**Kick-off memo: two-component glue dispensing machine**

Firms that pot LED drivers, power supplies and sensors still weigh and stir glue by hand. They waste it, and some of it never cures. We will build them a floor-standing machine that meters two components, mixes them and lays the glue along a taught path. It sells in the middle price class, at about 150 a year.

**Work**
- Working travel 500 x 500 mm, and 100 mm in height. Speed 500 mm/s level, 150 mm/s vertical.
- Allow 5 kg at the nozzle besides the head itself.
- Parts up to 80 mm tall, on trays of up to 20 kg. Work surface 750 to 950 mm above the floor.
- The bead lands within 0.5 mm of the taught path.

**Glue**
- Epoxy, polyurethane and silicone up to 3 Pa s. Ratio settable from 1:1 to 10:1 by weight, held within 1%. Output up to 10 g/s, with glue lines working at up to 25 bar.
- At least 20 litres of resin and 6 litres of hardener on board. Both can settle.
- Mixed glue sets in minutes. An operator must clear or replace what it has touched within five minutes.

**Site**
- Indoor factory floor, with drips and spills. Supply 220 V single phase, at most 1.5 kW, and air at 5 to 7 bar.
- At most 300 kg empty, movable by two people. It passes a doorway 1.0 m wide and 2.0 m high with loose items off, and stands within 1.6 x 1.2 m complete.
- Operators load by hand. Trapping gaps follow ISO 13854 (25 mm for a finger, 100 mm for a hand), and electrics IEC 60204-1.

We have our own machining, sheet metal, welding and assembly. Suppliers cover castings, mouldings, extrusions, gears, heat treatment, coating, circuit boards and standard components.

## Design

**What moves, and through which door**

The doorway decides the layout. A table that shuttles under a fixed bridge sweeps 500 mm of tray plus 500 mm of travel, so it fills the 1.0 m opening before it has a frame. I keep the table still and move the bridge. The cabinet is then 1,180 wide and 860 deep.

The bridge could run on rails beside the work, at table height, but glue drips there and operators reach across. I put the rails and belts under the table and let two uprights, 35 thick, pass through slots with 4 mm of play. The price is that the slots are open, so drips can reach the drive. Strips glued to the Y bases, between slot and rail, dam them off. They are 3 high, and the carriages pass 1.5 over them. On each saddle a U of 3 mm sheet, open towards the upright, turns the drips back, and wax fills the recesses of the four screws inside it.

**Axes**

I want full speed within 50 mm, which is 0.5²/(2 x 0.05) = 2.5 m/s². I estimate the bridge at 17 kg, carriage with Z housing 4, head 4 and filled hoses 2. The brief adds 5.

- Y moves 32 kg: 80 N, plus about 20 N of drag. A closed-loop stepper with a 4:1 gearbox gives 125 N at speed, and its driver limits it to 150 N.
- X moves 15 kg: 38 N plus drag. A 1.9 N m stepper on 80 mm a turn gives 149 N standing and about 74 N at speed.
- Z lifts 11 kg: 108 N, plus 12 N to reach 150 mm/s in 10 mm. A 0.55 N m motor on a 12 x 10 ball screw gives about 150 N at speed. The 0.5 N m power-off brake holds about 310 N.

One Y belt in the middle would be cheaper, but the carriage works up to 300 mm off centre and would rack the bridge. Two 20 mm steel-corded belts, joined by a 12 mm cross shaft, pull both sides. If the far belt took all 150 N, the 650 mm between pulleys would twist by 0.14 mm at the belt. Each pulley sits between two bearings. Both have clamp hubs, and I tighten one of them last, with the beam held square.

Y uses two size 15 rails with two carriages each. X has one size 20 rail: a 92 mm carriage over 500 mm of travel needs 592, and the rail is 600. The beam is an aluminium channel 120 high. With 15 kg at mid-span it bends by about 0.004 mm (150 x 770³ / (48 x 69,000 x 5.16 million)). The overhung head also twists this open section, and by more than that at the nozzle, so the twist is to be measured.

**Metering and mixing**

Linked piston pumps hold a ratio well, but changing it means changing hardware, and they stop to refill. Two gear pumps, each with its own servo, make the ratio a setting. Module 1.5, 18 teeth and 12 mm width give 2π x 1.5² x 18 x 12 = 3.05 cm³ a turn. Ten grams a second at 10:1 then needs about 160 and 16 rpm, and the reducers allow 300. Plates and gears are hardened and ground, because leakage past them is ratio error.

I estimate 15 bar at full flow with 3 Pa s resin. A switch stops the pumps at 25 bar and a bypass opens at 30. At 30 bar a pump needs 1.5 N m, against 12 rated, so a smaller servo is the first saving to try.

At 10:1 a static mixer has little hardener to spread, so I spin the helix at 3,000 rpm. The streams have separate drillings down to the disposable tube and first meet inside it. A threaded sleeve holds the tube, the helix slips off a D-shaped shaft end, and the mixer drops out whole. Solvent and then air flush the mouth over a cup in the table.

Each valve closes upward, which sucks the last drip back. Opening takes 108 N against the spring and 71 N against glue at 25 bar on the 6 mm stem. A 25 mm piston at 5 bar gives 245 N.

**Tanks and the wet side**

The resin tank is sunk in the deck, which keeps its filler near 1.0 m. Hardener stands on the floor beside the cabinet. Both are rolled 304 at 2 bar with relief at 2.5, where the resin shell carries 0.25 x 118 / 2 = 15 MPa and its flat lid, before the holes, 1.24 x 0.25 x (123 / 8)² = 73 MPa. The stirrer's hole in its middle about doubles that, still under the yield of 205. Air motors stir both. A partition keeps pumps and air valves apart from the electrics, which also have a tray above and a clear shield in front. The pumps stand over a drip tray, and the solvent valve sits on the deck, so no solvent joint lies inside the cabinet.

**Making 150 a year**

Nothing here repays a mould or a casting pattern. The frame is mostly sawn 40 x 40 x 2 steel tube, welded, with laser-cut sheet. Bolted aluminium profile would cost more and its grooves would fill with glue. Pads, and the gussets' holes for the door screws, are tapped after welding, through templates, and the Y bases are shimmed level on the pads. Uprights, saddles and drive brackets are milled 6061, dowelled where they must return to place. Guide rails, belts, motors, reducers, air valves, fittings and nearly all controls are bought.

**Hoses, cables and order of work**

Glue, air and solvent lines arch from the head over the beam and go down a duct behind the right upright. Head cables reach the duct through a conduit. An arm leads everything under the table into a braided sleeve, which hangs slack for the Y travel and is clamped to the partition.

Once on its feet, the coated frame takes the loaded electrical plate, then the bench-built pumps, Y bases and rails, cross shaft, and bridge. Table, console, Z axis, head and tanks follow. For service the four doors lift off their magnets once four screws each are out, and the manifold comes forward on two screws once the valves are off.

**Check against the brief**

- Travel and speed: met, 500 x 500 x 100 mm at 500 and 150 mm/s. The flushing cup takes up one corner of the field.
- 5 kg at the nozzle: met for the drives by the force sums above. How far it twists the beam is to be tested.
- Part height: met. The nozzle reaches 123 mm above the table, and the guide bars take 12.
- 20 kg tray: met for strength. With table, bars and bearers it makes about 47 kg. Even all of that at mid-span of the rear top rail, the weakest piece, gives 461 x 1,100 / 4 / 1,080 = 117 MPa, and the full tanks in the deck add about 30, against a yield of 235. The sag is to be measured.
- Work surface: met, 852 mm.
- Bead within 0.5 mm: to be tested. One full step on X is 0.4 mm, so it relies on microstepping, and the beam's twist adds to the error.
- Ratio within 1%, 10 g/s at 3 Pa s, and settling: to be tested.
- 25 bar: met for the glue hose fittings and valve seals, which are rated for 40, and for the pumps' shaft seals, rated for 25 and drained to the inlet's 2 bar. The hoses and the disposable mixer are to be tested.
- Epoxy, polyurethane and silicone: the seals are to be tested in each. Polyurethane hardener reacts with damp air, so the tanks' air needs a dryer, which isn't in the model yet.
- Tank contents: met, 25 and 7.9 litres to the brim.
- Five-minute clearing: to be timed.
- Power: met. Both supplies at full load give 550 W, and a pump at 30 bar and 160 rpm takes only 1.5 x 16.8 = 25 W, so there is ample room for losses.
- Air: met for the valves, which open at 5 bar. The stirrers are rated at 6 and turn more weakly at 5, which is to be tested.
- Mass: about 260 kg by estimate and up to 300 with the guard, to be weighed. Three evenly loaded castors carry 87 kg each. Over a sill the frame can rock on two opposite ones, 130 kg each if they share evenly, or 150 with the guard on, which would overload castors for 100. One may take more, so they are rated for 200, two thirds of the whole, and each corner is to be weighed too. Moving it with two people is to be tried.
- Doorway: met, 900 mm over rear feet and pendant holder, and 1,547 high.
- Floor space: met without the guard, about 1.45 x 1.03 m with hoses. The guard must stay within 1.6 x 1.2 m too.
- Drips and spills: to be tested with water over the slots, console and doors.
- ISO 13854: missed. The ends of the slots leave a finger 30 mm or more, but the right upright passes 11 mm from the resin tank's rim, and the nozzle comes down to 23 mm above the table. A hand gap of 100 mm would cost travel or doorway. So a guard must enclose the bridge's whole sweep, its loading door locked until the axes stand still and barring their start while open. The guard must lift off for the doorway and weigh under 40 kg. Its frame, its lock and their circuit have still to be worked out. From below, magnets alone would let anyone reach the axes, so four socket screws hold each cabinet door, and it opens only with a tool.
- IEC 60204-1: to be tested.
- Middle price class: not costed. The parts list must be priced before release.

Other weak spots: Z can press with about 420 N at standstill, 310 from its motor and 108 of weight, so a lower motor current for teaching has still to be set. Y and X have no brakes, so after an emergency stop the bridge and carriage may coast into their buffers. The stop must brake both under power before cutting it, and teaching inside the guard needs an enabling switch. The safety circuit for both, and the delay that braking takes, have still to be worked out. While teaching, the controller must keep every axis to 30 mm/s, which is still to be programmed. X and Z run open loop, and a lost step stays hidden until the next homing. Both must home before each tray, or get encoders like Y's. The console's corner seams are dressed by hand.

The model that follows has neither the guard with its lock nor this safety circuit, and I hold back its release for both.

design.py (build123d, millimetres) builds the pieces and their assembly, and ends with product, the parts list, where each made piece names the folder of its shop programs. Its other words: bodies: what moves as one, the first standing still; joins: how the copies of a body hold; joints: a tree, each at 0 in the pose drawn; stops: copies that meet at the end of a range; couples: gears, screws, belts and cables; springs: their two ends; cables: drawn only; order: each copy with the way it comes from, and how far; show: about six seconds of the product at work; yearly: how many are made in a year; spec: the ratings, loads, sizes and flows of such a product; drives: what moves each axis; tools: tool points with their payload. Part 1 of 7:

FILE: design.py
"""Two-component glue dispensing machine: cabinet, three-axis gantry, metering pumps, mixing head, tanks and console."""
import math
from functools import cache
from itertools import pairwise

from build123d import *


# ---- Threads, holes and fits
G18, G14, G38, G1, G2 = 9.728, 13.157, 16.662, 33.249, 59.614  # ISO 228 pipe threads G1/8, G1/4, G3/8, G1 and G2
PITCH = {3: 0.5, 4: 0.7, 5: 0.8, 6: 1, 8: 1.25, 16: 2, 24: 1.5, 30: 1.5, G18: 0.907, G14: 1.337, G38: 1.337, G1: 2.309, G2: 2.309}
TAP_DRILL = {3: 2.5, 4: 3.3, 5: 4.2, 6: 5, 8: 6.8, 16: 14, 24: 22.5, 30: 28.5, G18: 8.8, G14: 11.8, G38: 15.25}
PIPE_STUD, PIPE_PORT = {G18: 8, G14: 12, G38: 12}, {G18: 8.5, G14: 13, G38: 13}  # ISO 1179: length of a stud end, and of its port's thread
CLEARANCE = {3: 3.4, 4: 4.5, 5: 5.5, 6: 6.6, 8: 9}  # ISO 273, medium
COUNTERBORE = {3: 6.5, 4: 8, 5: 9.5, 6: 11, 8: 14.5}
CAP_HEAD = {3: (5.5, 2.5), 4: (7, 3), 5: (8.5, 4), 6: (10, 5), 8: (13, 6)}  # ISO 4762: head, key
BUTTON_KEY = {3: 2, 4: 2.5, 5: 3, 6: 4}  # ISO 7380
NUT = {3: (5.5, 2.4), 4: (7, 3.2), 5: (8, 4.7), 8: (13, 6.8)}  # ISO 4032: flats, height
FLANGE_NUT = {4: (7, 4.5, 10), 5: (8, 5, 11.8), 6: (10, 6, 14.2)}  # DIN 6923: flats, height, flange
STUD_FLANGE, STUD_FLANGE_T, STUD_HOLE = {5: 6.5, 6: 7.5, 8: 9}, 1, {5: 7.5, 6: 8.5, 8: 10}  # ISO 13918 PT, and the holes that pass over it
DRILL_POINT = 118
LEAD_IN = 0.5  # chamfer on seats and shaft ends
RUNNING = 0.04  # taken off a shaft that runs or slides
PRESS = 0.02  # added to a shaft that is pressed in
BUSH_PRESS, SEAL_PRESS = 0.04, 0.08  # oversize of sintered bushes and of shaft seals
FLAT = 0.5  # depth of a flat under a set screw
PIN, PIN_L = 5, 14  # ISO 2338 dowels of the gantry and head
PIN_TIGHT, PIN_FREE = PIN - PRESS, PIN + PRESS

# ---- Cabinet; the origin lies on the floor under its front left corner
WIDTH, DEPTH, TOP = 1180, 860, 850
UNDERSIDE, MID_RAIL = 100, 680  # lower faces of the bottom and middle rails
TUBE, TOP_TUBE, TUBE_WALL, TUBE_R = 40, 30, 2, 3
REAR_TUBE = 15  # the rear top rail is narrow, so that the hose duct stops 30 short of it
DECK_T, SKIN, FOLD, PAN = 3, 1.5, 1.5, 15  # deck, panel sheet, its inside bend radius, depth of a folded panel
SPAN_X, SPAN_Y = WIDTH - 2 * TUBE, DEPTH - 2 * TUBE
SILL, BAND, FRAME_TOP = UNDERSIDE + TUBE, MID_RAIL + TUBE, TOP - DECK_T
BAY_H, BAND_H = MID_RAIL - SILL, FRAME_TOP - TOP_TUBE - BAND
BAY_Z, BAND_Z = SILL + BAY_H / 2, BAND + BAND_H / 2
DIVIDER_X, MULLION_Y = 800, 245
CROSS_X, Y_BEARER_X = 660, 870  # inner rails under the partition and the right Y guide
STIFFENER, STIFFENER_L = (5, 40), DEPTH - TUBE - REAR_TUBE  # flat bar under the deck's edge
LONG_BAND, SHORT_BAND = DIVIDER_X - 1.5 * TUBE, WIDTH - DIVIDER_X - 1.5 * TUBE
NARROW_BAY, SIDE_BAY = MULLION_Y - 1.5 * TUBE, DEPTH - MULLION_Y - 1.5 * TUBE
DOOR_GAP = 1.5
HANDLE, HANDLE_CUT, HANDLE_END, HANDLE_Z = (105, 40), (96, 31), 6, 608
FRONT_HANDLES, SIDE_HANDLES = 622, 246  # centre to centre
GUSSET, GUSSET_T, MAGNET_INSET, MAGNET_H = 60, 6, 20, 15  # door catches
DOOR_SCREW_AT = (42, 10)  # on each gusset, so that the doors open only with a tool; drilled and tapped through a template on the welded frame
PAD, PAD_HOLE = (65, 40, 6), 20  # weld pad, drilled and tapped through a template on the welded frame
FAN_Z, FAN_HOLES, FAN_T = 538, 105, 25  # 120 mm fan
VENT_RINGS, VENT_SLOT, VENT_SPOKES, VENT_SPOKE = (24, 33, 42, 51, 60), 5.5, 6, 4
FOOT_PLATE, FOOT_AT, CASTOR_AT, CASTOR_HOLES = (200, 76, 10), (25, 25), (155, 38), (56, 50)
CASTOR_WHEEL, CASTOR_TRAIL, CASTOR_SWIVELS = 63, 25, (0, 90, 0, 180)
FLOOR_Z, DRY_FLOOR_T, WET_FLOOR_T, PARTITION_T = 134, 2, 3, 2
DRY_W, WET_W = CROSS_X - 1.5 * TUBE, WIDTH - CROSS_X - 1.5 * TUBE
PARTITION_X = CROSS_X + TUBE / 2
DRY_FLOOR_AT, WET_FLOOR_AT = (TUBE + DRY_W / 2, DEPTH / 2), (PARTITION_X, TUBE)
FLOOR_VENTS, FLOOR_VENT, FLOOR_VENT_AT, FLOOR_VENT_PITCH = 10, (120, 8), (190, -290), 16  # air outlet
PARTITION_WAYS = [(90, 230), (90, 300), (135, 300), (75, 630), (130, 630), (185, 630)]  # grommets, y and z
MAIN_EARTH, DOOR_EARTH, FLOOR_EARTH_INSET = (1110, 80), (-180, -200), 70  # studs on the floor and inside each door
MAINS_PLUG_AT = (1230, 820, 11)
GROMMET_HOLE, GROMMET_BORE = 35, 28.4
SOCKET_AT, SOCKET_HOLE = (1120, 742), 16.2  # GX16 socket of the pendant
SERVICE_Z = {"switch": 620, "air": 460, "hose": 300, "mains": 200}  # right side
BUTTON_HOLE, GLAND_HOLE, BULKHEAD_HOLE = 22.3, 16.2, 14.2  # IEC 60947-5-1 operator, M16 gland, M14 union

# ---- Table
BRIDGE_X, BRIDGE_W, UPRIGHT_T, SLOT_PLAY = 445, 840, 35, 4
BRIDGE_LEFT, BRIDGE_RIGHT = BRIDGE_X - BRIDGE_W / 2, BRIDGE_X + BRIDGE_W / 2
TABLE_TOP, TABLE_T = 852, 10
TABLE_W, TABLE_D = BRIDGE_W - 2 * (UPRIGHT_T + SLOT_PLAY), SPAN_Y - 2
BEARER, BEARER_PITCH, BEARER_HOLES, TABLE_SCREWS_Y = (40, 15), 400, SPAN_Y - 2 * PAD_HOLE, (-340, 0, 340)  # bars under the table
BAR, BAR_L, BAR_PITCH, BAR_Y, BAR_HOLES = (40, 12), 660, 240, 5, 560
CROSS_BAR_L, CROSS_BAR_HOLES, CROSS_BAR_Y = BAR_PITCH - BAR[0] - 2, 140, -90
FENCE, FENCE_L, FENCE_AT, FENCE_HOLES = (30, 3), 620, (345, 65), 520
CUP_D, CUP_H, CUP_AT = 64, 65, (-300, -305)  # purge cup, sunk in the table at the nozzle's home corner

# ---- Belt drives, HTD 5M
BELT_PITCH, BELT_LINE, BELT_BACK, BELT_TOOTH = 5, 0.57, 1.7, (3, 1.8, 2)  # pitch line over the land; tooth root, tip, height
GROOVE_W, GROOVE_D = 3.2, 2.3  # in the saddles
Y_TEETH, Y_BELT, X_TEETH, X_BELT = 19, 20, 16, 15  # 95 and 80 mm a turn
Y_PULLEY_R, X_PULLEY_R = (n * BELT_PITCH / math.tau - BELT_LINE for n in (Y_TEETH, X_TEETH))
CLAMP, CLAMP_T, CLAMP_HOLES = 40, 4, (28, 30)  # along and across the belt
NEMA23_HOLES, NEMA23_PILOT, NEMA17_HOLES, NEMA17_PILOT = 47.14, 38.1, 31, 22  # NEMA ICS 16 motor faces
SENSOR_HOLES, FLAG_W, FLAG_HOLES, FLAG_END, FLAG_L, Z_FLAG_L = 19, 20, 12, 6, 28, 61  # origin switches

# ---- Y axis under the table; u runs inward from an upright's outer face
Y_RANGE = (-165, 335)
Y_BASE_W, Y_BASE_T, Y_BASE_ENDS = 138, 12, (45, 816)
Y_BASE_TOP = BAND + Y_BASE_T
Y_PADS = [(TUBE + PAD_HOLE - BRIDGE_LEFT, y) for y in (135, 450, 765)]
RAIL_PITCH, RAIL15_H, RAIL20_H, BLOCK15_HOLES, BLOCK20_HOLES = 60, 28, 30, (26, 26), (50, 32)
RAIL15_SEAT, RAIL20_SEAT = 9.7, 9  # screw heads above the rail's underside
Y_RAIL_U, Y_RAIL_Y, Y_RAIL_L, Y_BLOCKS = 57, 480, 640, 64
Y_RAIL_PINS, Y_RAIL_PIN_H = [(Y_RAIL_U + (15 + PIN) / 2, Y_RAIL_Y + y) for y in (-270, 30, 270)], 3  # the rail is pushed against them
Y_SADDLE_Y, Y_SADDLE_L, Y_SADDLE_W, Y_SADDLE_T, Y_WING_U = 395, 116, 77, 16, 116
Y_SADDLE_Z = Y_BASE_TOP + RAIL15_H
UPRIGHT_Z = Y_SADDLE_Z + Y_SADDLE_T
Y_AXLE_H = UPRIGHT_Z - Y_PULLEY_R - Y_BASE_TOP
Y_BELT_U, Y_DRIVE_Y, Y_IDLER_Y = 95, 85, 780
Y_BEARING_U, Y_BEARING_T, Y_BEARING_HOLES, Y_FOOT_T = 72, 14, 48, 10
Y_INBOARD_U = 110  # a second block faces the first, so that each pulley runs between two bearings
Y_IDLER_U, Y_IDLER_SCREW_U, Y_IDLER_HOLES, TENSION = 109, 129, 24, 4
Y_MOTOR_U, Y_MOTOR_SCREW_U, Y_MOTOR_HOLES, Y_MOTOR_WEB, Y_MOTOR_FOOT = 14, 42, 44, 8, 36
Y_SHAFT_D, Y_SHAFT_ENDS, Y_COUPLING_X = 12, (85, 826), 827
Y_MOTOR_L, X_MOTOR_L = 146, 76  # Y with gearbox and encoder
Y_HUB_D, Y_HUB_SCREW, Y_HUB_SEAT = 30, (10, -17.5), 5  # the pulleys' clamp hubs, which bring the two belts into phase
Y_STOP, Y_STOP_HOLES, Y_BUFFER_L, Y_BUFFER_GAP, Y_BUFFER_H = (40, 15, 44), 24, 10, 2, RAIL15_H + Y_SADDLE_T / 2
Y_STOPS = [(Y_STOP[0] / 2, Y_SADDLE_Y + end + math.copysign((Y_SADDLE_L + Y_STOP[1]) / 2 + Y_BUFFER_GAP + Y_BUFFER_L, end)) for end in Y_RANGE]
Y_SENSOR = (Y_WING_U + SKIN / 2, Y_SADDLE_Y + Y_RANGE[0])
DRIP, DRIP_U, DRIP_START, SADDLE_STRIP_U = 3, 45, Y_DRIVE_Y + 33, (40, 53)  # strips that dam off glue; the right one starts behind the motor's bracket

# ---- Bridge; the beam's origin is the middle of its open front
BEAM_Y, BEAM_Z, BEAM_H, BEAM_D, BEAM_WALL, BEAM_BACK = 378, 1125, 120, 74, 10, 8
BEAM_IN = BEAM_D - BEAM_BACK
UPRIGHT_TOE = 33  # how far the foot stands out before the beam
UPRIGHT_SCREWS, UPRIGHT_PINS, BEAM_PINS_Y = 60, 86, (8, 63)
CAP_FLANGE, CAP_L, CAP_PLAY, CAP_SCREWS_Y = 3, 27, 0.4, (22, 54)
BEAM_L = BRIDGE_W - 2 * CAP_FLANGE
COVER, COVER_HOLES = (818, 70, 3), (800, 50)
X_RANGE, CARRIAGE_X = (-405, 95), 105
X_RAIL_AT, X_RAIL_L = (-48, -15), 600
X_SADDLE_W, X_SADDLE_H, X_SADDLE_T, EAR, EAR_OUT, EAR_HOLES = 90, 98, 12, 11, 6, (72, 87)
X_SADDLE_BACK = BEAM_IN - RAIL20_H
X_SADDLE_FACE = X_SADDLE_BACK - X_SADDLE_T
X_AXLE_Y = X_SADDLE_FACE + X_PULLEY_R
X_BELT_Z, X_DRIVE_X, X_IDLER_X = 16, 290, -370
X_BRACKET_T, X_BRACKET_TOP, X_BRACKET_SCREW_Z, X_MOTOR_HOLES, X_IDLER_HOLES = 10, 44, 36, 40, 18
X_FLAG_Z, X_MOTOR_Z, X_IDLER_SEAT = 41, X_BELT_Z - 20, X_BELT_Z - 11
X_BEARING_W, X_BEARING_FRONT, X_BEARING_Z = 56, 22, 28  # bears the motor's shaft above the pulley
X_BRACKET_W, X_BRACKET_REACH, X_BRACKET_R = 60, 28, 5  # the motor's bracket
X_WINDOW, X_DRIVE_SHIFT = (62, 59, 6), 0.9  # the whole drive rises through the beam's floor, and is pushed back onto its wall
X_SHAFT_TAIL = 9  # the shaft's rear end lies open in the motor's end bell
X_STOP, X_STOP_HOLES, X_STOP_Z = (20, 30, 44), 18, -27  # on the back wall under the idler, whose slotted bracket takes no blow
X_STOP_AT = (CARRIAGE_X + X_RANGE[0] - (X_SADDLE_W + X_STOP[0]) / 2 - Y_BUFFER_GAP - Y_BUFFER_L, X_STOP_Z)
X_BUFFER_Y, X_BUFFER_Z = X_SADDLE_FACE + 5, X_MOTOR_Z + 4  # the buffers meet the saddle in front of the rail's block, the right one under the belt
X_SENSOR = (CARRIAGE_X + X_RANGE[0], X_FLAG_Z + SKIN / 2)
CONDUIT_D, CONDUIT_AT, CONDUIT_RISE, CONDUIT_FOOT, CONDUIT_HOLES = 28, (215, 30), 26, 16, 28
CONDUIT_BRACKET_T, CONDUIT_THREAD = 3, 32  # M32 x 1.5 fittings
POST_H, POST_W, POST_T, POST_FOOT, POST_Y, POST_SCREW, POST_HOLES = 85, 40, 4, 50, 26, 38, 24
GUIDE, GUIDE_HOLES, GUIDE_BORES = (24, 40, 50), 30, [(15, -12, 10.5), (15, 12, 10.5), (4.6, -14, 6.5), (4.6, 14, 6.5)]
DUCT_D, DUCT_ENDS, DUCT_HOLES = 28, (835, 1060), (860, 1030)
ARM, ARM_Z, ARM_HOLES, ARM_TIES, DROP_X = (165, 24, 3), 800, 16, (-30, -58), 704  # leads the hoses in under the table

# ---- Z housing; its origin is the foot of the back plate's front face
Z_RANGE = (-45, 55)
Z_FOOT, Z_W, Z_H, Z_D, Z_BACK_T, Z_END_T = 1052, 87, 258, 55.5, 10, 12
Z_TONGUE, Z_TONGUE_TOP, Z_CONDUIT = -15, 303, (8, 278)
HOOK_AT, HOOK_HOLES, HOOK_T = (-26, 224), 16, 6
Z_RAIL_X, Z_RAIL_L, Z_BLOCKS = 22, 230, (93, 155)
Z_SCREW, Z_LEAD = (-20, -24), 10
Z_BEARING_Z, Z_BEARING_T, Z_BEARING_W, Z_BEARING_HOLES, Z_RETAINER_HOLES, Z_RETAINER_T = 194, 14, 40, 16, 31, 2
Z_NUT_Z, Z_NUT_H, Z_NUT_D, Z_NUT_PCD, Z_NUT_FRONT = 85, 40, 24, 32, -47
Z_NUT_SCREWS = [(-41, 93), (-41, 118)]  # y and z
Z_SLIDER_W, Z_SLIDER_ENDS, Z_SLIDER_FACE, Z_RIB_W, Z_RIB_TOP, Z_RIB_FACE = 38, (62, 186), -52, 16, 152, -64
Z_RIB_SCREWS, Z_END_HOLES, Z_COVER_SCREWS, Z_CABLE_WAY = (70, 110, 144), 50, (10, 80, 235), (7, -48)
Z_RIB_PINS, EAR_PINS = (82, 132), 40

# ---- Mixing head; its origin is the manifold's underside, on the mixer's axis
HEAD_Z, HEAD_REACH = 1155, 40
HEAD_PLATE_W, HEAD_PLATE_T, HEAD_PLATE_ENDS = 80, 10, (-141, 50)
HEAD_SPARE_HOLES = [(-22, -33), (-22, -85), (22, -85)]
MANIFOLD_W, MANIFOLD_FRONT, MANIFOLD_H = 70, -66, 27
MANIFOLD_LUG, MANIFOLD_HOLES, MANIFOLD_SCREW_Z = (12, 16), 24, 38  # behind the mixer's stand; the manifold comes off to the front by itself
MANIFOLD_PIN_PITCH, MANIFOLD_PIN_Z = 58, 18
CHANNEL_Z, PORT_X, MIXER_SEAT, MIXER_SEAL, WEEP = 17, 7, 11, (9, 4), (4, 2)
VALVE_X, VALVE_Y, VALVE_D, VALVE_H, VALVE_FLAT, VALVE_INLET_Z = 18.5, -48, 32, 36, 14, 20
VALVE_SCREWS, VALVE_STROKE = [(8, 8), (-8, -8)], 3
SEAT_Z, THROAT, STEM, CARTRIDGE_D, ROD_SEAL_Z, LIP_SEAL_T, COLLAR_TOP = 9, 6.5, 6, 12, 31, 5, 46
CYLINDER_SHOULDER, CYLINDER_VENT_Z, DRIVER_SLOT = 15, 25, (2, 1.2)
SPRING_Z, PISTON_Z, PISTON_T, CYLINDER_BORE, COLLAR_THREAD = 48, 75, 10, 25, 30
SPRING_D, SPRING_WIRE, SPRING_FREE, PISTON_THREAD, CYLINDER_CAP, CYLINDER_THREAD = 17, 2, 37, 10, 9, 11
CYLINDER_D, CYLINDER_H = 36, 61
RING_SEAT = (15, 1.2)  # squeezes an O-ring 12 x 1.5 by 20%
SLEEVE_D, SLEEVE_L, SLEEVE_BORE, NOZZLE = 28, 190, 16, -235
SLEEVE_FLATS, SLEEVE_FLATS_Z = 24, (-34, -20)  # for a spanner
STEADY_W, STEADY_T, STEADY_Z, STEADY_HOLES = 42, 16, -131, 26
STAND, STAND_T, STAND_HOLES, STANDOFF_L, MIXER_MOTOR_HOLES = (62, 44), 6, (52, 24), 45, 29
MIXER_PLATE_Z = MANIFOLD_H + STAND_T + STANDOFF_L
MIXER_SHAFT_D, MIXER_COUPLING_Z = 6, 63
SPIGOT_D, SPIGOT_FLAT, SPIGOT_ENDS = 5, 1.5, (-2, 6)  # the shaft's D end, which the helix slips on
GLUE_HOSE, HOSE_TIE_W, HOSE_TIE_AT, HOSE_TIE_ALONG, HOSE_TIE_ACROSS = 10, 8, (23, 132, 267), (-4, 5, 2.8), (5, 4, 0)  # binds both hoses over the head

# ---- Metering pumps; the origin is the gears' mesh on the port block's face, z toward the motor
PUMPS_X, PUMP_Y = (840, 1010), 440
MODULE, PUMP_TEETH, BACKLASH, TIP_PLAY = 1.5, 18, 0.1, 0.1  # 3.05 cm3 a turn; the tips keep 0.03 when pressure has taken up the journals' play
GEAR_X, GEAR_D = MODULE * PUMP_TEETH / 2, MODULE * (PUMP_TEETH + 2)
PUMP_PLATE, REAR_T, GEAR_T, FRONT_T, PORT_BLOCK_T, PUMP_AXIS_H = (76, 64), 14, 12, 16, 40, 39  # 7 under the plates, too little for a finger
PUMP_FACE = REAR_T + GEAR_T + FRONT_T
PUMP_BOLTS, PUMP_DOWELS, PUMP_PORTS, PUMP_PORT_D = (58, 46), [(14, 24), (-14, -24)], [(0, 11), (0, -11)], 8
PUMP_SHAFT_D, PUMP_SHAFT_ENDS, KEY, KEY_L, KEYS_Z = 12, (1, 80), 4, 10, (20, 71)  # DIN 6885 keys
KEY_DEPTH, KEYWAY_TOP = 2.5, 7.8
GEAR_SEAT = (REAR_T + 0.5, REAR_T + GEAR_T - 0.5)  # the gear is pressed on here, and so holds the shaft between the plates
RELIEF, RELIEF_R, RELIEF_LAND, DRAIN = (5, 8, 1.5), 1.5, 4.2, (11, 3)  # grooves beside the mesh, pi m cos2(20) apart; drain from the journal to the inlet
GLAND_D, GLAND_T, GLAND_PCD, SEAL_T, DOWEL = 44, 12, 34, 7, 6
PUMP_COUPLING_Z, REDUCER_Z, REDUCER_PILOT, REDUCER_PCD, PUMP_BRACKET_T, PUMP_BRACKET_W = 82, 119, 40, 52, 12, 64
PUMP_BASE, PUMP_BASE_Z, PUMP_BASE_HOLES, PUMP_FOOT_HOLES = (130, 190, 10), 50, (110, 165), 36
GLAND_RING_SEAT = (25, 1.2)  # O-ring 22 x 1.5
GALLERY, OUTLET_X, BYPASS_D = (PUMP_PORTS[1][1], -15), 24, 11  # the delivery crosses to the outlet, right before the pressure switch
HOSE_PORTS = [PUMP_PORTS[0], (OUTLET_X, GALLERY[0])]
GUARD_L, GUARD_DROP, GUARD_SCREWS = 75, 70, [(x, -PUMP_BRACKET_T / 2) for x in (-27, 27)]  # over the coupling
TRAY, TRAY_T, TRAY_AT = (350, 490, 20), 1, (925, 505)  # under both pumps and the resin tank's outlet

# ---- Tanks; the origin is the middle of the shell's lower rim, and each port of the lid has its angle
SHELL_T, LID_T, COLLAR_T, COLLAR_W, LID_BOLTS = 2, 8, 4, 20, 6
GASKET_T, GASKET_SET, GASKET_W, GASKET_INSET = 3, 2.4, 6, 14  # free, and squeezed by 20% in its recess when the lid meets the flange
RESIN = {"at": (1016, 680, 368), "d": 240, "h": 580, "bottom": 10, "rim": 280, "flange": 10, "mouth": 220, "bolts": 260, "stirrer": (0, 0),  # 25 litres
         "ports": 130, "level": 60, "air": 180, "relief": 240, "gauge": 300, "filler": (78, 0), "neck": G2}
POT = {"at": (1020, 410, 615), "d": 180, "h": 325, "bottom": 8, "rim": 184, "flange": 8, "mouth": 132, "bolts": 162,  # 8 litres of flushing solvent
       "ports": 106, "level": 0, "outlet": 300, "air": 240, "relief": 180, "gauge": 120, "filler": (0, 0), "neck": G1}
HARDENER = {**POT, "at": (1312, -26, 18), "stirrer": (-10, 20), "level": 270, "outlet": 185, "air": 235, "relief": 305, "gauge": 55, "filler": (45, 0)}
NECK_H, NECK_WALL, FILLER_THREAD = 24, 3, 14
RISER = 35  # lifts the solvent pot's lever 9.5 over its eye nuts, which come off their studs in 8
LEVER_AT, LEVER_STOP_R = (16, 20), 6.5  # a ball valve's stem: out from its axis, and up
COLUMN_H, COLUMN_D, COLUMN_FLANGE, COLUMN_FLANGE_T, COLUMN_PCD = 105, 40, 70, 8, 56
COLUMN_ANGLE, LEVER_ANGLES = 15, (90, 0, 90, 0)  # the air of both tanks in the deck is shut off at rest
COLUMN_RING_SEAT = (36, 1.5)  # squeezes an O-ring 32 x 2 by 25%
STIRRER_D, STIRRER_SET, STIRRER_BUSH_L, RESIN_STIRRER_L, HARDENER_STIRRER_L = 16, 9, 20, 660, 415
RESIN_PADDLE, HARDENER_PADDLE, PADDLE_H, PADDLE_T, PADDLE_HOLES = 130, 76, 50, 3, 26

# ---- Console, tower and pendant
CONSOLE_W, CONSOLE_D, CONSOLE_H, CONSOLE_FRONT, SLOPE = 400, 172, 200, 85, 48
CONSOLE_X = WIDTH - CONSOLE_W / 2
SLOPE_RUN = (CONSOLE_H - CONSOLE_FRONT) / math.tan(math.radians(SLOPE))
SCREEN_AT, SCREEN, SCREEN_CUT, SCREEN_STUDS = (-57, 78), (200, 128), (174, 108), (188, 90)
BUTTONS = [(x, s) for s in (121, 74, 27) for x in (102, 156)]
CONSOLE_PROFILE = [(CONSOLE_D, 0), (CONSOLE_D, CONSOLE_H), (SLOPE_RUN, CONSOLE_H), (0, CONSOLE_FRONT), (0, 0)]
CONSOLE_LIP, DECK_WAYS, DRIVER_WAY = 20, [(1035, 80), (1095, 265), (1095, 215)], 13
CONSOLE_HEEL = 147  # the back leans in to here, so that the right upright stops 33 short of it
CONSOLE_TIE, CONSOLE_TIES_X, CONSOLE_SCREWS_Y = (40, 6), (-35, 110), (48, 128)
EARTH_STUDS = [(158, 158), (120, 48)]  # through each cheek
TOWER_AT, TOWER_PCD, TOWER_POLE, TOWER_D, TOWER_LENS_Z, TOWER_TIER = (142, 138), 44, 234, 46, 330, 54
PENDANT_AT, PENDANT_L, PENDANT_HEAD, PENDANT_GRIP, PENDANT_T = (1050, 850), 185, (84, 80), 70, 34
HOLDER_H, HOLDER_D, HOLDER_HOLES = 40, 24, 44
PEG_COLLAR, PEG_NECK, PEG_HEAD, KEYHOLE = 3, (5, 2.5), (9, 2), 12  # the pendant's keyholes drop over two headed pegs
HOLDER_Z = PENDANT_AT[1] - PENDANT_HEAD[1] - HOLDER_H / 2

# ---- Electrical plate and air valves; the origin is the middle of the plate's face
PLATE, PLATE_AT, PLATE_HOLES = (590, 500, 6), (340, 219, 410), (560, 420)
DIN_Y, DIN_L, DIN_HOLES = 170, 520, (-250, 0, 250)  # EN 60715 top-hat rail 35 x 7.5
TERMINALS_X, PLC_X, RELAYS_X, CONTACTOR_X, BREAKER_X = 35, -155, (-65, -45), 150, 210
DRIVE_ROW, STEPPER_DRIVERS_X, CONTROLLER_X, SERVO_DRIVES_X = 10, (-240, -190, -140), -20, (130, 200)
STEPPER_DRIVER_HOLES, CONTROLLER_HOLES, SERVO_DRIVE_HOLES = 112, 112, 160
SUPPLY_ROW, SUPPLIES_X, SUPPLY_HOLES = -165, (-155, 75), (150, 50)
BOARD, BOARD_AT, BOARD_HOLES, BOARD_RISE = (70, 100, 1.6), (240, -140), (60, 90), 10
EARTH_POINT = (270, 110)
BOARD_INPUTS, BOARD_OUTPUTS = [(-28, 28), (-28, -12)], [(28, y) for y in (30, 10, -10, -30)]  # 24 V and signals; brake, mixer and solenoids
DIN_UNITS = {"PLC": (150, 90, 82, 16), "Relay": (16, 78, 66, 2), "Terminals": (120, 52, 48, 14), "Contactor": (45, 78, 88, 4), "Breaker": (36, 84, 76, 2)}  # width, height, depth, poles
DRIVE_UNITS = {"Stepper driver": (34, STEPPER_DRIVER_HOLES, 70, 5), "Motion controller": (150, CONTROLLER_HOLES, 34, 0), "Servo drive": (48, SERVO_DRIVE_HOLES, 125, 10)}
SHIELD, SHIELD_AT = (678, 536, 3), (381, 31, BAY_Z)  # screwed on behind the front door; its holes lie in the cabinet's x and z
SHIELD_WASHER = (6.4, 18, 1.6)  # ISO 7093
SHIELD_SCREWS = [(TUBE + PAD_HOLE, z) for z in (260, 560)] + [(PARTITION_X + PAD_HOLE, z) for z in (SILL + PAD_HOLE, MID_RAIL - PAD_HOLE)]
ROOF, ROOF_Z = (DRY_W, 240, 20), 670  # a tray over the electrics
SOLENOIDS, DECK_SOLENOIDS = [(195, z) for z in (260, 490, 210, 160)], [(960, 255), (960, 210)]  # dispensing, dump, stirrers A and B; solvent, purge air
SOLENOID_HOLES, SOLENOID_PORTS = 16, [(-24, 11), (24, 11), (0, 15)]  # only the solvent valve has the third, for the purge air
BUNDLE_D, BUNDLE_V, BUNDLE_OUT, BUNDLE_CLAMPS = 36, 16, 30, [(560, 290), (300, 540)]  # the sleeve round the bridge's lines, and its clamps on the partition
REGULATORS, REGULATOR_HOLES = [(115, 520), (215, 400)], 60  # 6 bar for valves and stirrers, 2 bar for the tanks
AIR_BLOCKS, AIR_BLOCK_HOLES, AIR_PORT_PITCH, AIR_LUG_T = [(215, 570), (100, 400)], 92, 16, 3


# ---- Patterns and places
def pair(pitch, at=(0, 0)):
    """Two points side by side."""
    return [(at[0] + s * pitch / 2, at[1]) for s in (-1, 1)]


def stack(pitch, at=(0, 0)):
    """Two points, one beyond the other."""
    return [(at[0], at[1] + s * pitch / 2) for s in (-1, 1)]


def corners(across, along, at=(0, 0)):
    return [p for q in stack(along, at) for p in pair(across, q)]


def circle(pcd, count, start=0, at=(0, 0)):
    turns = [math.radians(start + k * 360 / count) for k in range(count)]
    return [(at[0] + pcd / 2 * math.cos(a), at[1] + pcd / 2 * math.sin(a)) for a in turns]


def rail_holes(length, middle=0):
    count = int((length - 12) // RAIL_PITCH) + 1
    return [middle + (k - (count - 1) / 2) * RAIL_PITCH for k in range(count)]


def frame(origin, x, z):
    return Plane(origin, x_dir=x, z_dir=z).location


def on(side, level, points=((0, 0),)):
    """Places on the face that looks toward side, z outward; the points give the other two coordinates in the order x, y, z."""
    k, out = "XYZ".index(side[1]), int(side[0] + "1")
    normal = tuple(out * (i == k) for i in range(3))
    return [frame((*p[:k], level, *p[k:]), (0, 1, 0) if k == 0 else (1, 0, 0), normal) for p in points]


def within(datums, places):
    """Each of the places in each of the datums."""
    listed = lambda given: given if isinstance(given, list) else [given]
    return [datum * place for datum in listed(datums) for place in listed(places)]


# ---- Hole patterns that two pieces and their screws share
CONSOLE_SCREWS = [(CONSOLE_X + x, y) for x in CONSOLE_TIES_X for y in CONSOLE_SCREWS_Y]
TABLE_SCREWS, BEARER_SCREWS = [p for y in TABLE_SCREWS_Y for p in pair(BEARER_PITCH, (0, y))], corners(BEARER_PITCH, BEARER_HOLES)
BARS_X, CROSS_BARS = (-BAR_PITCH, 0, BAR_PITCH), pair(BAR_PITCH, (0, CROSS_BAR_Y))
BAR_SCREWS = [p for x in BARS_X for p in stack(BAR_HOLES, (x, BAR_Y))] + [p for at in CROSS_BARS for p in pair(CROSS_BAR_HOLES, at)]
FENCE_SCREWS = stack(FENCE_HOLES, (FENCE_AT[0] + sum(FENCE) / 2, FENCE_AT[1]))
Y_BEARING_SCREWS = [p for u in (Y_BEARING_U - Y_BEARING_T / 2, Y_INBOARD_U + Y_BEARING_T / 2) for p in stack(Y_BEARING_HOLES, (u, Y_DRIVE_Y))]
Y_IDLER_SCREWS = stack(Y_IDLER_HOLES, (Y_IDLER_SCREW_U, Y_IDLER_Y))
Y_MOTOR_SCREWS = stack(Y_MOTOR_HOLES, (Y_MOTOR_SCREW_U, Y_DRIVE_Y))
Y_STOP_SCREWS = [p for at in Y_STOPS for p in pair(Y_STOP_HOLES, at)]
Y_BLOCK_SCREWS = [p for at in stack(Y_BLOCKS, (Y_RAIL_U, 0)) for p in corners(*BLOCK15_HOLES, at)]
SADDLE_PINS, BEAM_PINS = stack(UPRIGHT_PINS, (UPRIGHT_T / 2, 0)), [p for y in BEAM_PINS_Y for p in pair(BRIDGE_W - UPRIGHT_T, (0, y))]
BEAM_SET_SCREWS = [((UPRIGHT_T - BRIDGE_W) / 2, (BEAM_WALL - BEAM_H) / 2)]  # takes up the play of the left front dowel
CAP_SCREWS = [p for y in CAP_SCREWS_Y for p in pair(BRIDGE_W - UPRIGHT_T, (0, y))]
X_RAIL_SCREWS = [(x, X_RAIL_AT[1]) for x in rail_holes(X_RAIL_L, X_RAIL_AT[0])]
X_BLOCK_SCREWS = corners(*BLOCK20_HOLES, (0, X_RAIL_AT[1]))
X_BRACKET_SCREWS = pair(X_MOTOR_HOLES, (X_DRIVE_X, X_BRACKET_SCREW_Z)) + pair(X_IDLER_HOLES, (X_IDLER_X, X_BRACKET_SCREW_Z))
X_STOP_SCREWS = stack(X_STOP_HOLES, X_STOP_AT)
X_SENSOR_WAY = (X_SENSOR[0] + 30, X_SENSOR[1] - 6)
CONDUIT_SCREWS = stack(CONDUIT_HOLES, (CONDUIT_AT[0] + CONDUIT_FOOT, CONDUIT_AT[1]))
POST_SCREWS = stack(POST_HOLES, (BRIDGE_W / 2 - POST_SCREW, POST_Y))
Z_EAR_SCREWS, Z_EAR_PINS = corners(*EAR_HOLES, (0, BEAM_Z - Z_FOOT)), pair(EAR_PINS, (0, BEAM_Z - Z_FOOT - EAR_HOLES[1] / 2))
Z_RAIL_SCREWS = [(Z_RAIL_X, z) for z in rail_holes(Z_RAIL_L, Z_H / 2)]
Z_BLOCK_SCREWS = [p for z in Z_BLOCKS for p in corners(*BLOCK15_HOLES, (0, z))]
Z_PLATE_SCREWS = corners(Z_END_HOLES, Z_H - Z_END_T, (0, Z_H / 2)) + pair(Z_BEARING_HOLES, (Z_SCREW[0], Z_BEARING_Z + Z_BEARING_T / 2))
Z_SENSOR = (Z_SCREW[0], Z_NUT_FRONT - SKIN / 2)
HEAD_SCREWS, HEAD_PINS = ([(Z_RAIL_X, z + Z_FOOT - HEAD_Z) for z in levels] for levels in (Z_RIB_SCREWS, Z_RIB_PINS))
MANIFOLD_SCREWS, STEADY_SCREWS = pair(MANIFOLD_HOLES, (0, MANIFOLD_SCREW_Z)), pair(STEADY_HOLES, (0, STEADY_Z))
MANIFOLD_PINS = pair(MANIFOLD_PIN_PITCH, (0, MANIFOLD_PIN_Z))
VALVE_FEET = [(s * VALVE_X + x, VALVE_Y + y) for s in (-1, 1) for x, y in VALVE_SCREWS]
PUMP_RINGS = PUMP_PORTS + [(-GEAR_X, 0)]
PUMP_FOOT_SCREWS = pair(PUMP_FOOT_HOLES, (0, -PORT_BLOCK_T / 2)) + pair(PUMP_FOOT_HOLES, (-GEAR_X, REDUCER_Z - PUMP_BRACKET_T / 2))
DIN_SCREWS = [(x, DIN_Y) for x in DIN_HOLES]
DRIVER_SCREWS = [p for xs, pitch in ((STEPPER_DRIVERS_X, STEPPER_DRIVER_HOLES), ([CONTROLLER_X], CONTROLLER_HOLES), (SERVO_DRIVES_X, SERVO_DRIVE_HOLES))
                 for x in xs for p in stack(pitch, (x, DRIVE_ROW))]
SUPPLY_SCREWS = [p for x in SUPPLIES_X for p in corners(*SUPPLY_HOLES, (x, SUPPLY_ROW))]
SOLENOID_SCREWS, DECK_SOLENOID_SCREWS = ([p for at in valves for p in pair(SOLENOID_HOLES, at)] for valves in (SOLENOIDS, DECK_SOLENOIDS))
SHIELD_HOLES = [(x - SHIELD_AT[0], z - SHIELD_AT[2]) for x, z in SHIELD_SCREWS]
AIR_STUDS = [p for units, pitch in ((REGULATORS, REGULATOR_HOLES), (AIR_BLOCKS, AIR_BLOCK_HOLES)) for at in units for p in pair(pitch, at)]
DESK = Pos(0, 0, CONSOLE_FRONT) * Rot(SLOPE, 0, 0)  # the console's sloped face
LEVER = on("+X", LEVER_AT[0], [(0, LEVER_AT[1])])[0]
BYPASS = on("+Y", PUMP_PLATE[1] / 2, [(0, GALLERY[1])])


# ---- Features of the part that is being built
CUT = Mode.SUBTRACT
DOWN, UP = (Align.CENTER, Align.CENTER, Align.MAX), (Align.CENTER, Align.CENTER, Align.MIN)


def about(size, middle=0):
    return middle - size / 2, middle + size / 2


def block(xs, ys, zs, mode=Mode.ADD):
    with Locations((min(xs), min(ys), min(zs))):
        Box(*(abs(b - a) for a, b in (xs, ys, zs)), align=Align.MIN, mode=mode)


def boss(places, d, height):
    with Locations(*places):
        Cylinder(d / 2, height, align=UP)


def rod(d, low, high):
    boss(on("+Z", low), d, high - low)


def hexagon(flats, low, high, mode=Mode.ADD):
    with BuildSketch(Plane.XY.offset(low)) as section:
        RegularPolygon(flats / 2, 6, major_radius=False)
    extrude(section.sketch, high - low, mode=mode)


def slab(width, length, radius, low, high, at=(0, 0), mode=Mode.ADD):
    with BuildSketch(Plane.XY.offset(low)) as outline:
        with Locations(at):
            RectangleRounded(width, length, radius)
    extrude(outline.sketch, high - low, mode=mode)


def turn(*profile, mode=Mode.ADD):
    """Revolves a profile of (diameter, z) about z."""
    with BuildSketch(Plane.XZ) as section:
        Polygon(*[(d / 2, z) for d, z in profile], align=None)
    revolve(section.sketch, Axis.Z, mode=mode)


def bore(places, d, depth):
    """A through hole, or one with a flat floor."""
    with Locations(*places):
        Cylinder(d / 2, depth, align=DOWN, mode=CUT)


def lead_in(places, d):
    with Locations(*places):
        Cone(d / 2, d / 2 + LEAD_IN, LEAD_IN, align=DOWN, mode=CUT)


def seat(places, d, depth):
    """An H7 bore with its lead-in."""
    bore(places, d, depth)
    lead_in(places, d)


def drill(places, d, depth):
    """A blind hole that ends in the drill's point."""
    bore(places, d, depth)
    with Locations(*within(places, Pos(0, 0, -depth))):
        Cone(0, d / 2, d / 2 / math.tan(math.radians(DRILL_POINT / 2)), align=DOWN, mode=CUT)


def tap(places, size, depth):
    """A blind thread, drilled three pitches deeper."""
    drill(places, TAP_DRILL[size], depth + 3 * PITCH[size])
    bore(places, size, depth)


def tap_through(places, size, depth):
    bore(places, size, depth)


def ream(places, d):
    """A blind hole for half a dowel, drilled 0.2 under and 2 deeper."""
    drill(places, PIN - 0.2, PIN_L / 2 + 3)
    bore(places, d, PIN_L / 2 + 1)


def clear(places, size, depth, sink=0):
    """A clearance hole for a screw, counterbored by sink."""
    bore(places, CLEARANCE[size], depth)
    if sink:
        bore(places, COUNTERBORE[size], sink)


def slot(places, length, width, depth, angle=0):
    with BuildSketch(*[Plane(place) for place in places]) as slots:
        SlotOverall(length, width, rotation=angle)
    extrude(slots.sketch, -depth, mode=CUT)


def inside_of(points, t):
    """The line that lies t to the left of a bent line."""
    ways = [(Vector(b) - Vector(a)).normalized() for a, b in zip(points, points[1:])]
    normals = [Vector(-w.Y, w.X) for w in ways]
    return [Vector(p) + (a + b) * t / (1 + a.dot(b)) for p, a, b in zip(points, [normals[0], *normals], [*normals, normals[-1]])]


def fold(plane, points, length, t=SKIN, radius=FOLD):
    """Bent sheet, centred on the plane; the points run anticlockwise along its outside."""
    inner = inside_of(points, t)
    with BuildSketch(plane) as section:
        Polygon(*points, *[(p.X, p.Y) for p in reversed(inner)], align=None)
        for line, r in ((points, radius + t), (inner, radius)):
            fillet([v for v in section.vertices() if any((Vector(v) - Vector(p)).length < 0.001 for p in line[1:-1])], r)
    extrude(section.sketch, length / 2, both=True)


def channel(plane, width, depth, length, t=SKIN):
    fold(plane, [(-width / 2, depth), (-width / 2, 0), (width / 2, 0), (width / 2, depth)], length, t)


def pan(width, height, depth=PAN, t=SKIN):
    """A panel with four edges folded up from its face on z = 0."""
    channel(Plane.XZ, width, depth, height - 2 * (FOLD + t), t)
    channel(Plane.YZ, height, depth, width - 2 * (FOLD + t), t)


# ---- Frame and panels
def tube(length, height=TUBE, width=TUBE):
    with BuildPart() as part:
        with BuildSketch(Plane.YZ):
            RectangleRounded(width, height, TUBE_R)
            RectangleRounded(width - 2 * TUBE_WALL, height - 2 * TUBE_WALL, TUBE_R - TUBE_WALL, mode=CUT)
        extrude(amount=length / 2, both=True)
    return part.part


@cache
def make_post():
    return tube(FRAME_TOP - UNDERSIDE)


@cache
def make_long_rail():
    return tube(SPAN_X)


@cache
def make_side_rail():
    return tube(SPAN_Y)


@cache
def make_long_top_rail():
    return tube(SPAN_X, TOP_TUBE)


@cache
def make_rear_top_rail():
    return tube(SPAN_X, TOP_TUBE, REAR_TUBE)


@cache
def make_side_top_rail():
    return tube(SPAN_Y, TOP_TUBE)


@cache
def make_mullion():
    return tube(BAY_H)


@cache
def make_divider():
    return tube(BAND_H)


@cache
def make_deck_stiffener():
    with BuildPart() as part:
        block(about(STIFFENER_L), about(STIFFENER[0]), about(STIFFENER[1]))
    return part.part


@cache
def make_foot_plate():
    with BuildPart() as part:
        length, width, t = FOOT_PLATE
        slab(length, width, TUBE_R, -t / 2, t / 2, at=(length / 2, width / 2))
        tap_through(on("+Z", t / 2, [FOOT_AT]), 16, t)
        tap_through(on("+Z", t / 2, corners(*CASTOR_HOLES, CASTOR_AT)), 6, t)
    return part.part


@cache
def make_weld_pad():
    with BuildPart() as part:
        block((-PAD_HOLE, PAD[0] - PAD_HOLE), about(PAD[1]), (-PAD[2], 0))
        tap_through(on("+Z", 0), 6, PAD[2])
    return part.part


@cache
def make_gusset():
    with BuildPart() as part:
        with BuildSketch():
            Polygon((5, 0), (GUSSET, 0), (GUSSET, 5), (5, GUSSET), (0, GUSSET), (0, 5), align=None)
        extrude(amount=GUSSET_T / 2, both=True)
        tap_through(on("+Z", GUSSET_T / 2, [(MAGNET_INSET, MAGNET_INSET), DOOR_SCREW_AT]), 5, GUSSET_T)
    return part.part


def collar_holes(tank, at=(0, 0)):
    return circle(tank["d"] + COLLAR_W + 3, 4, 45, at)


@cache
def make_deck():
    with BuildPart() as part:
        with BuildSketch():  # the window takes the table and the slots of both uprights
            with Locations((WIDTH / 2, DEPTH / 2)):
                RectangleRounded(WIDTH, DEPTH, TUBE_R)
            left, right, step, edge = BRIDGE_LEFT - SLOT_PLAY, BRIDGE_RIGHT + SLOT_PLAY, WIDTH - CONSOLE_W, BRIDGE_X + TABLE_W / 2
            Polygon((left, TUBE), (step, TUBE), (step, CONSOLE_D), (edge, CONSOLE_D), (edge, CONSOLE_HEEL), (right, CONSOLE_HEEL),
                    (right, DEPTH - REAR_TUBE), (edge, DEPTH - REAR_TUBE), (edge, DEPTH - TUBE), (left, DEPTH - TUBE), align=None, mode=CUT)
        extrude(amount=-DECK_T)
        for tank in (RESIN, POT):
            bore(on("+Z", 0, [tank["at"][:2]]), tank["d"] + 4, DECK_T)
            bore(on("+Z", 0, collar_holes(tank, tank["at"])), 5, DECK_T)  # self-clinching studs M5
        for u, y in Y_PADS + Y_BEARING_SCREWS + Y_MOTOR_SCREWS + Y_STOP_SCREWS:  # a driver's way to the screws under the console
            if y < CONSOLE_HEEL:
                bore(on("+Z", 0, [(BRIDGE_RIGHT - u, y)]), DRIVER_WAY, DECK_T)
        bore(on("+Z", 0, DECK_WAYS), GROMMET_HOLE, DECK_T)
        clear(on("+Z", 0, CONSOLE_SCREWS), 6, DECK_T)
        clear(on("+Z", 0, DECK_SOLENOID_SCREWS), 3, DECK_T)
    return part.part


def floor_earths(origin, wet):
    """Holes for self-clinching studs M5."""
    return [(x - origin[0], y - origin[1]) for x, y in FLOOR_EARTHS if (x > CROSS_X) == wet]


@cache
def make_dry_floor():
    with BuildPart() as part:
        block(about(DRY_W), about(SPAN_Y), (0, DRY_FLOOR_T))
        with BuildSketch(), Locations(FLOOR_VENT_AT), GridLocations(FLOOR_VENT_PITCH, 0, FLOOR_VENTS, 1):
            SlotOverall(*FLOOR_VENT, rotation=90)
        extrude(amount=DRY_FLOOR_T, mode=CUT)
        bore(on("+Z", DRY_FLOOR_T, floor_earths(DRY_FLOOR_AT, False)), 5, DRY_FLOOR_T)
    return part.part


def pump_feet(origin):
    return [p for x in PUMPS_X for p in corners(*PUMP_BASE_HOLES, (x - origin[0], PUMP_Y - PUMP_BASE_Z - origin[1]))]


@cache
def make_wet_floor():
    with BuildPart() as part:
        block((0, WET_W), (0, SPAN_Y), (0, WET_FLOOR_T))
        bore(on("+Z", WET_FLOOR_T, floor_earths(WET_FLOOR_AT, True)), 5, WET_FLOOR_T)
    return part.part


@cache
def make_drip_tray():
    with BuildPart() as part:
        pan(*TRAY, TRAY_T)  # corners and stud holes are shut with sealant, which is left undrawn
        bore(on("+Z", TRAY_T, pump_feet(TRAY_AT)), STUD_HOLE[6], TRAY_T)
    return part.part


@cache
def make_partition():
    with BuildPart() as part:
        block((TUBE, DEPTH - TUBE), (FLOOR_Z + WET_FLOOR_T, BAND - TUBE_R), (-PARTITION_T, 0))
        bore(on("+Z", 0, PARTITION_WAYS), GROMMET_HOLE, PARTITION_T)
        clear(on("+Z", 0, SOLENOID_SCREWS), 3, PARTITION_T)
        bore(on("+Z", 0, AIR_STUDS), 4, PARTITION_T)  # self-clinching studs M4
        bore(on("+Z", 0, BUNDLE_CLAMPS), 6, PARTITION_T)  # and M6
    return part.part


@cache
def make_electrical_roof():
    with BuildPart() as part:
        pan(*ROOF)  # its corners are shut with sealant, which is left undrawn
    return part.part


@cache
def make_electrical_shield():
    with BuildPart() as part:
        slab(*SHIELD[:2], 5, 0, SHIELD[2])
        clear(on("-Z", 0, SHIELD_HOLES), 6, SHIELD[2])
    return part.part


def band_panel(length, height=BAND_H):
    with BuildPart() as part:
        channel(Plane.YZ, height, PAN, length)
    return part.part


@cache
def make_front_band():
    return band_panel(LONG_BAND)


@cache
def make_pendant_band():
    with BuildPart() as part:
        channel(Plane.YZ, BAND_H, PAN, SHORT_BAND)
        middle = WIDTH - TUBE - SHORT_BAND / 2
        bore(on("-Z", 0, [(middle - SOCKET_AT[0], SOCKET_AT[1] - BAND_Z)]), SOCKET_HOLE, SKIN)
        clear(on("-Z", 0, pair(HOLDER_HOLES, (middle - PENDANT_AT[0], HOLDER_Z - BAND_Z))), 4, SKIN)
    return part.part


@cache
def make_rear_band():
    return band_panel(SPAN_X)


@cache
def make_right_band():
    return band_panel(SPAN_Y)


@cache
def make_left_band():
    return band_panel(SPAN_Y, FRAME_TOP - BAND)


@cache
def make_fan_panel():
    with BuildPart() as part:
        channel(Plane.XZ, NARROW_BAY, PAN, BAY_H)
        with BuildSketch(Plane((0, FAN_Z - BAY_Z, 0))):
            for radius in reversed(VENT_RINGS):
                Circle(radius + VENT_SLOT / 2)
                Circle(radius - VENT_SLOT / 2, mode=CUT)
            with PolarLocations(0, VENT_SPOKES):
                Rectangle(NARROW_BAY, VENT_SPOKE, mode=CUT)
        extrude(amount=SKIN, mode=CUT)
        clear(on("-Z", 0, corners(FAN_HOLES, FAN_HOLES, (0, FAN_Z - BAY_Z))), 4, SKIN)
    return part.part


@cache
def make_service_panel():
    with BuildPart() as part:
        channel(Plane.XZ, NARROW_BAY, PAN, BAY_H)
        for use, d in (("switch", BUTTON_HOLE), ("air", BULKHEAD_HOLE), ("hose", GROMMET_HOLE), ("mains", GLAND_HOLE)):
            bore(on("-Z", 0, [(0, SERVICE_Z[use] - BAY_Z)]), d, SKIN)
    return part.part


def door(opening, handles):
    with BuildPart() as part:
        pan(opening - 2 * DOOR_GAP, BAY_H - DOOR_GAP)
        with BuildSketch(), Locations(*pair(handles, (0, HANDLE_Z - BAY_Z + DOOR_GAP / 2))):
            Rectangle(*HANDLE_CUT)
        extrude(amount=SKIN, mode=CUT)
        clear([Pos(x, y + DOOR_GAP / 2, SKIN) * Rot(0, 0, angle) * Pos(*DOOR_SCREW_AT) for (x, y), angle in zip(corners(opening, BAY_H), (0, 90, 270, 180))], 5, SKIN)
    return part.part


@cache
def make_wide_door():
    return door(SPAN_X, FRONT_HANDLES)


@cache
def make_side_door():
    return door(SIDE_BAY, SIDE_HANDLES)


# ---- Table
@cache
def make_table():
    with BuildPart() as part:
        slab(TABLE_W, TABLE_D, 3, -TABLE_T, 0)
        block((WIDTH - CONSOLE_W - BRIDGE_X - 1, TABLE_W), (-TABLE_D, CONSOLE_D + 1 - DEPTH / 2), (-TABLE_T, 0), CUT)  # clears the console
        clear(on("+Z", 0, TABLE_SCREWS), 6, TABLE_T, sink=6)
        tap_through(on("+Z", 0, BAR_SCREWS + FENCE_SCREWS), 5, TABLE_T)
        bore(on("+Z", 0, [CUP_AT]), CUP_D + 1, TABLE_T)
    return part.part


@cache
def make_table_bearer():
    with BuildPart() as part:
        block(about(TABLE_D), about(BEARER[0]), (-BEARER[1], 0))
        clear(on("+Z", 0, pair(BEARER_HOLES)), 6, BEARER[1], sink=7)
        tap_through(on("+Z", 0, [(y, 0) for y in TABLE_SCREWS_Y]), 6, BEARER[1])
    return part.part

def table_bar(length, holes):
    with BuildPart() as part:
        block(about(length), about(BAR[0]), (0, BAR[1]))
        clear(on("+Z", BAR[1], pair(holes)), 5, BAR[1], sink=5.5)
    return part.part


@cache
def make_guide_bar():
    return table_bar(BAR_L, BAR_HOLES)


@cache
def make_cross_bar():
    return table_bar(CROSS_BAR_L, CROSS_BAR_HOLES)


@cache
def make_fence():
    with BuildPart() as part:
        leg, t = FENCE
        with BuildSketch(Plane.YZ):
            Polygon((0, 0), (leg, 0), (leg, t), (t, t), (t, leg), (0, leg), align=None)
        extrude(amount=FENCE_L / 2, both=True)
        clear(on("+Z", t, pair(FENCE_HOLES, (0, (leg + t) / 2))), 5, t)
    return part.part


# ---- Y axis
@cache
def make_y_base():
    with BuildPart() as part:
        block((0, Y_BASE_W), Y_BASE_ENDS, about(Y_BASE_T))  # every hole runs through, so that turned over it serves the right side
        holes = {
            3: stack(SENSOR_HOLES, Y_SENSOR),
            4: [(Y_RAIL_U, y) for y in rail_holes(Y_RAIL_L, Y_RAIL_Y)],
            5: Y_BEARING_SCREWS + Y_IDLER_SCREWS + Y_MOTOR_SCREWS,
            6: Y_STOP_SCREWS,
        }
        for size, points in holes.items():
            tap_through(on("+Z", Y_BASE_T / 2, points), size, Y_BASE_T)
        clear(on("+Z", Y_BASE_T / 2, Y_PADS), 6, Y_BASE_T)
        bore(on("+Z", Y_BASE_T / 2, Y_RAIL_PINS), PIN_TIGHT, Y_BASE_T)
    return part.part


def drip_strip(start):
    with BuildPart() as part:
        block(about(DRIP), (start, Y_BASE_ENDS[1]), (0, DRIP))
    return part.part


@cache
def make_left_drip_strip():
    return drip_strip(Y_BASE_ENDS[0])


@cache
def make_right_drip_strip():
    return drip_strip(DRIP_START)


@cache
def make_saddle_strip():
    with BuildPart() as part:
        low, high = SADDLE_STRIP_U
        block((low, high), about(Y_SADDLE_L), (0, DRIP))
        block((low, high - DRIP), about(Y_SADDLE_L - 2 * DRIP), (0, DRIP), CUT)  # open toward the upright
    return part.part


@cache
def make_y_stop():
    with BuildPart() as part:
        width, t, height = Y_STOP
        block(about(width), about(t), (0, height))
        clear(on("+Z", height, pair(Y_STOP_HOLES)), 6, height)
        tap_through(on("+Y", t / 2, [(0, Y_BUFFER_H)]), 4, t)
    return part.part


@cache
def make_y_saddle():
    with BuildPart() as part:
        with BuildSketch() as outline:
            Rectangle(Y_SADDLE_W, Y_SADDLE_L, align=(Align.MIN, Align.CENTER))
            Rectangle(Y_WING_U, CLAMP, align=(Align.MIN, Align.CENTER))
            fillet(outline.vertices().filter_by(lambda v: abs(v.X - Y_SADDLE_W) < 1 and abs(v.Y) < CLAMP), 7)
        extrude(amount=Y_SADDLE_T)
        clear(on("+Z", Y_SADDLE_T, Y_BLOCK_SCREWS), 4, Y_SADDLE_T, sink=4.5)
        clear(on("-Z", 0, stack(UPRIGHT_SCREWS, (UPRIGHT_T / 2, 0))), 8, Y_SADDLE_T)
        bore(on("+Z", Y_SADDLE_T, SADDLE_PINS), PIN_FREE, Y_SADDLE_T)
        slot(on("+Z", Y_SADDLE_T, [(Y_BELT_U, y) for y in belt_teeth(CLAMP)]), Y_BELT + GROOVE_W, GROOVE_W, GROOVE_D)
        tap_through(on("+Z", Y_SADDLE_T, corners(*reversed(CLAMP_HOLES), (Y_BELT_U, 0))), 4, Y_SADDLE_T)
        tap(on("+X", Y_WING_U, pair(FLAG_HOLES, (0, Y_SADDLE_T / 2))), 3, 6)
    return part.part


def belt_teeth(length):
    return [(k + 0.5) * BELT_PITCH - length / 2 for k in range(length // BELT_PITCH)]


@cache
def make_belt_clamp():
    with BuildPart() as part:
        slab(CLAMP, CLAMP, 3, 0, CLAMP_T)
        clear(on("+Z", CLAMP_T, corners(*CLAMP_HOLES)), 4, CLAMP_T)
    return part.part


def flag(length):
    with BuildPart() as part:
        slab(FLAG_W, length, 2, 0, SKIN, at=(0, length / 2 - FLAG_END))
        clear(on("+Z", SKIN, pair(FLAG_HOLES)), 3, SKIN)
    return part.part


@cache
def make_flag():
    return flag(FLAG_L)
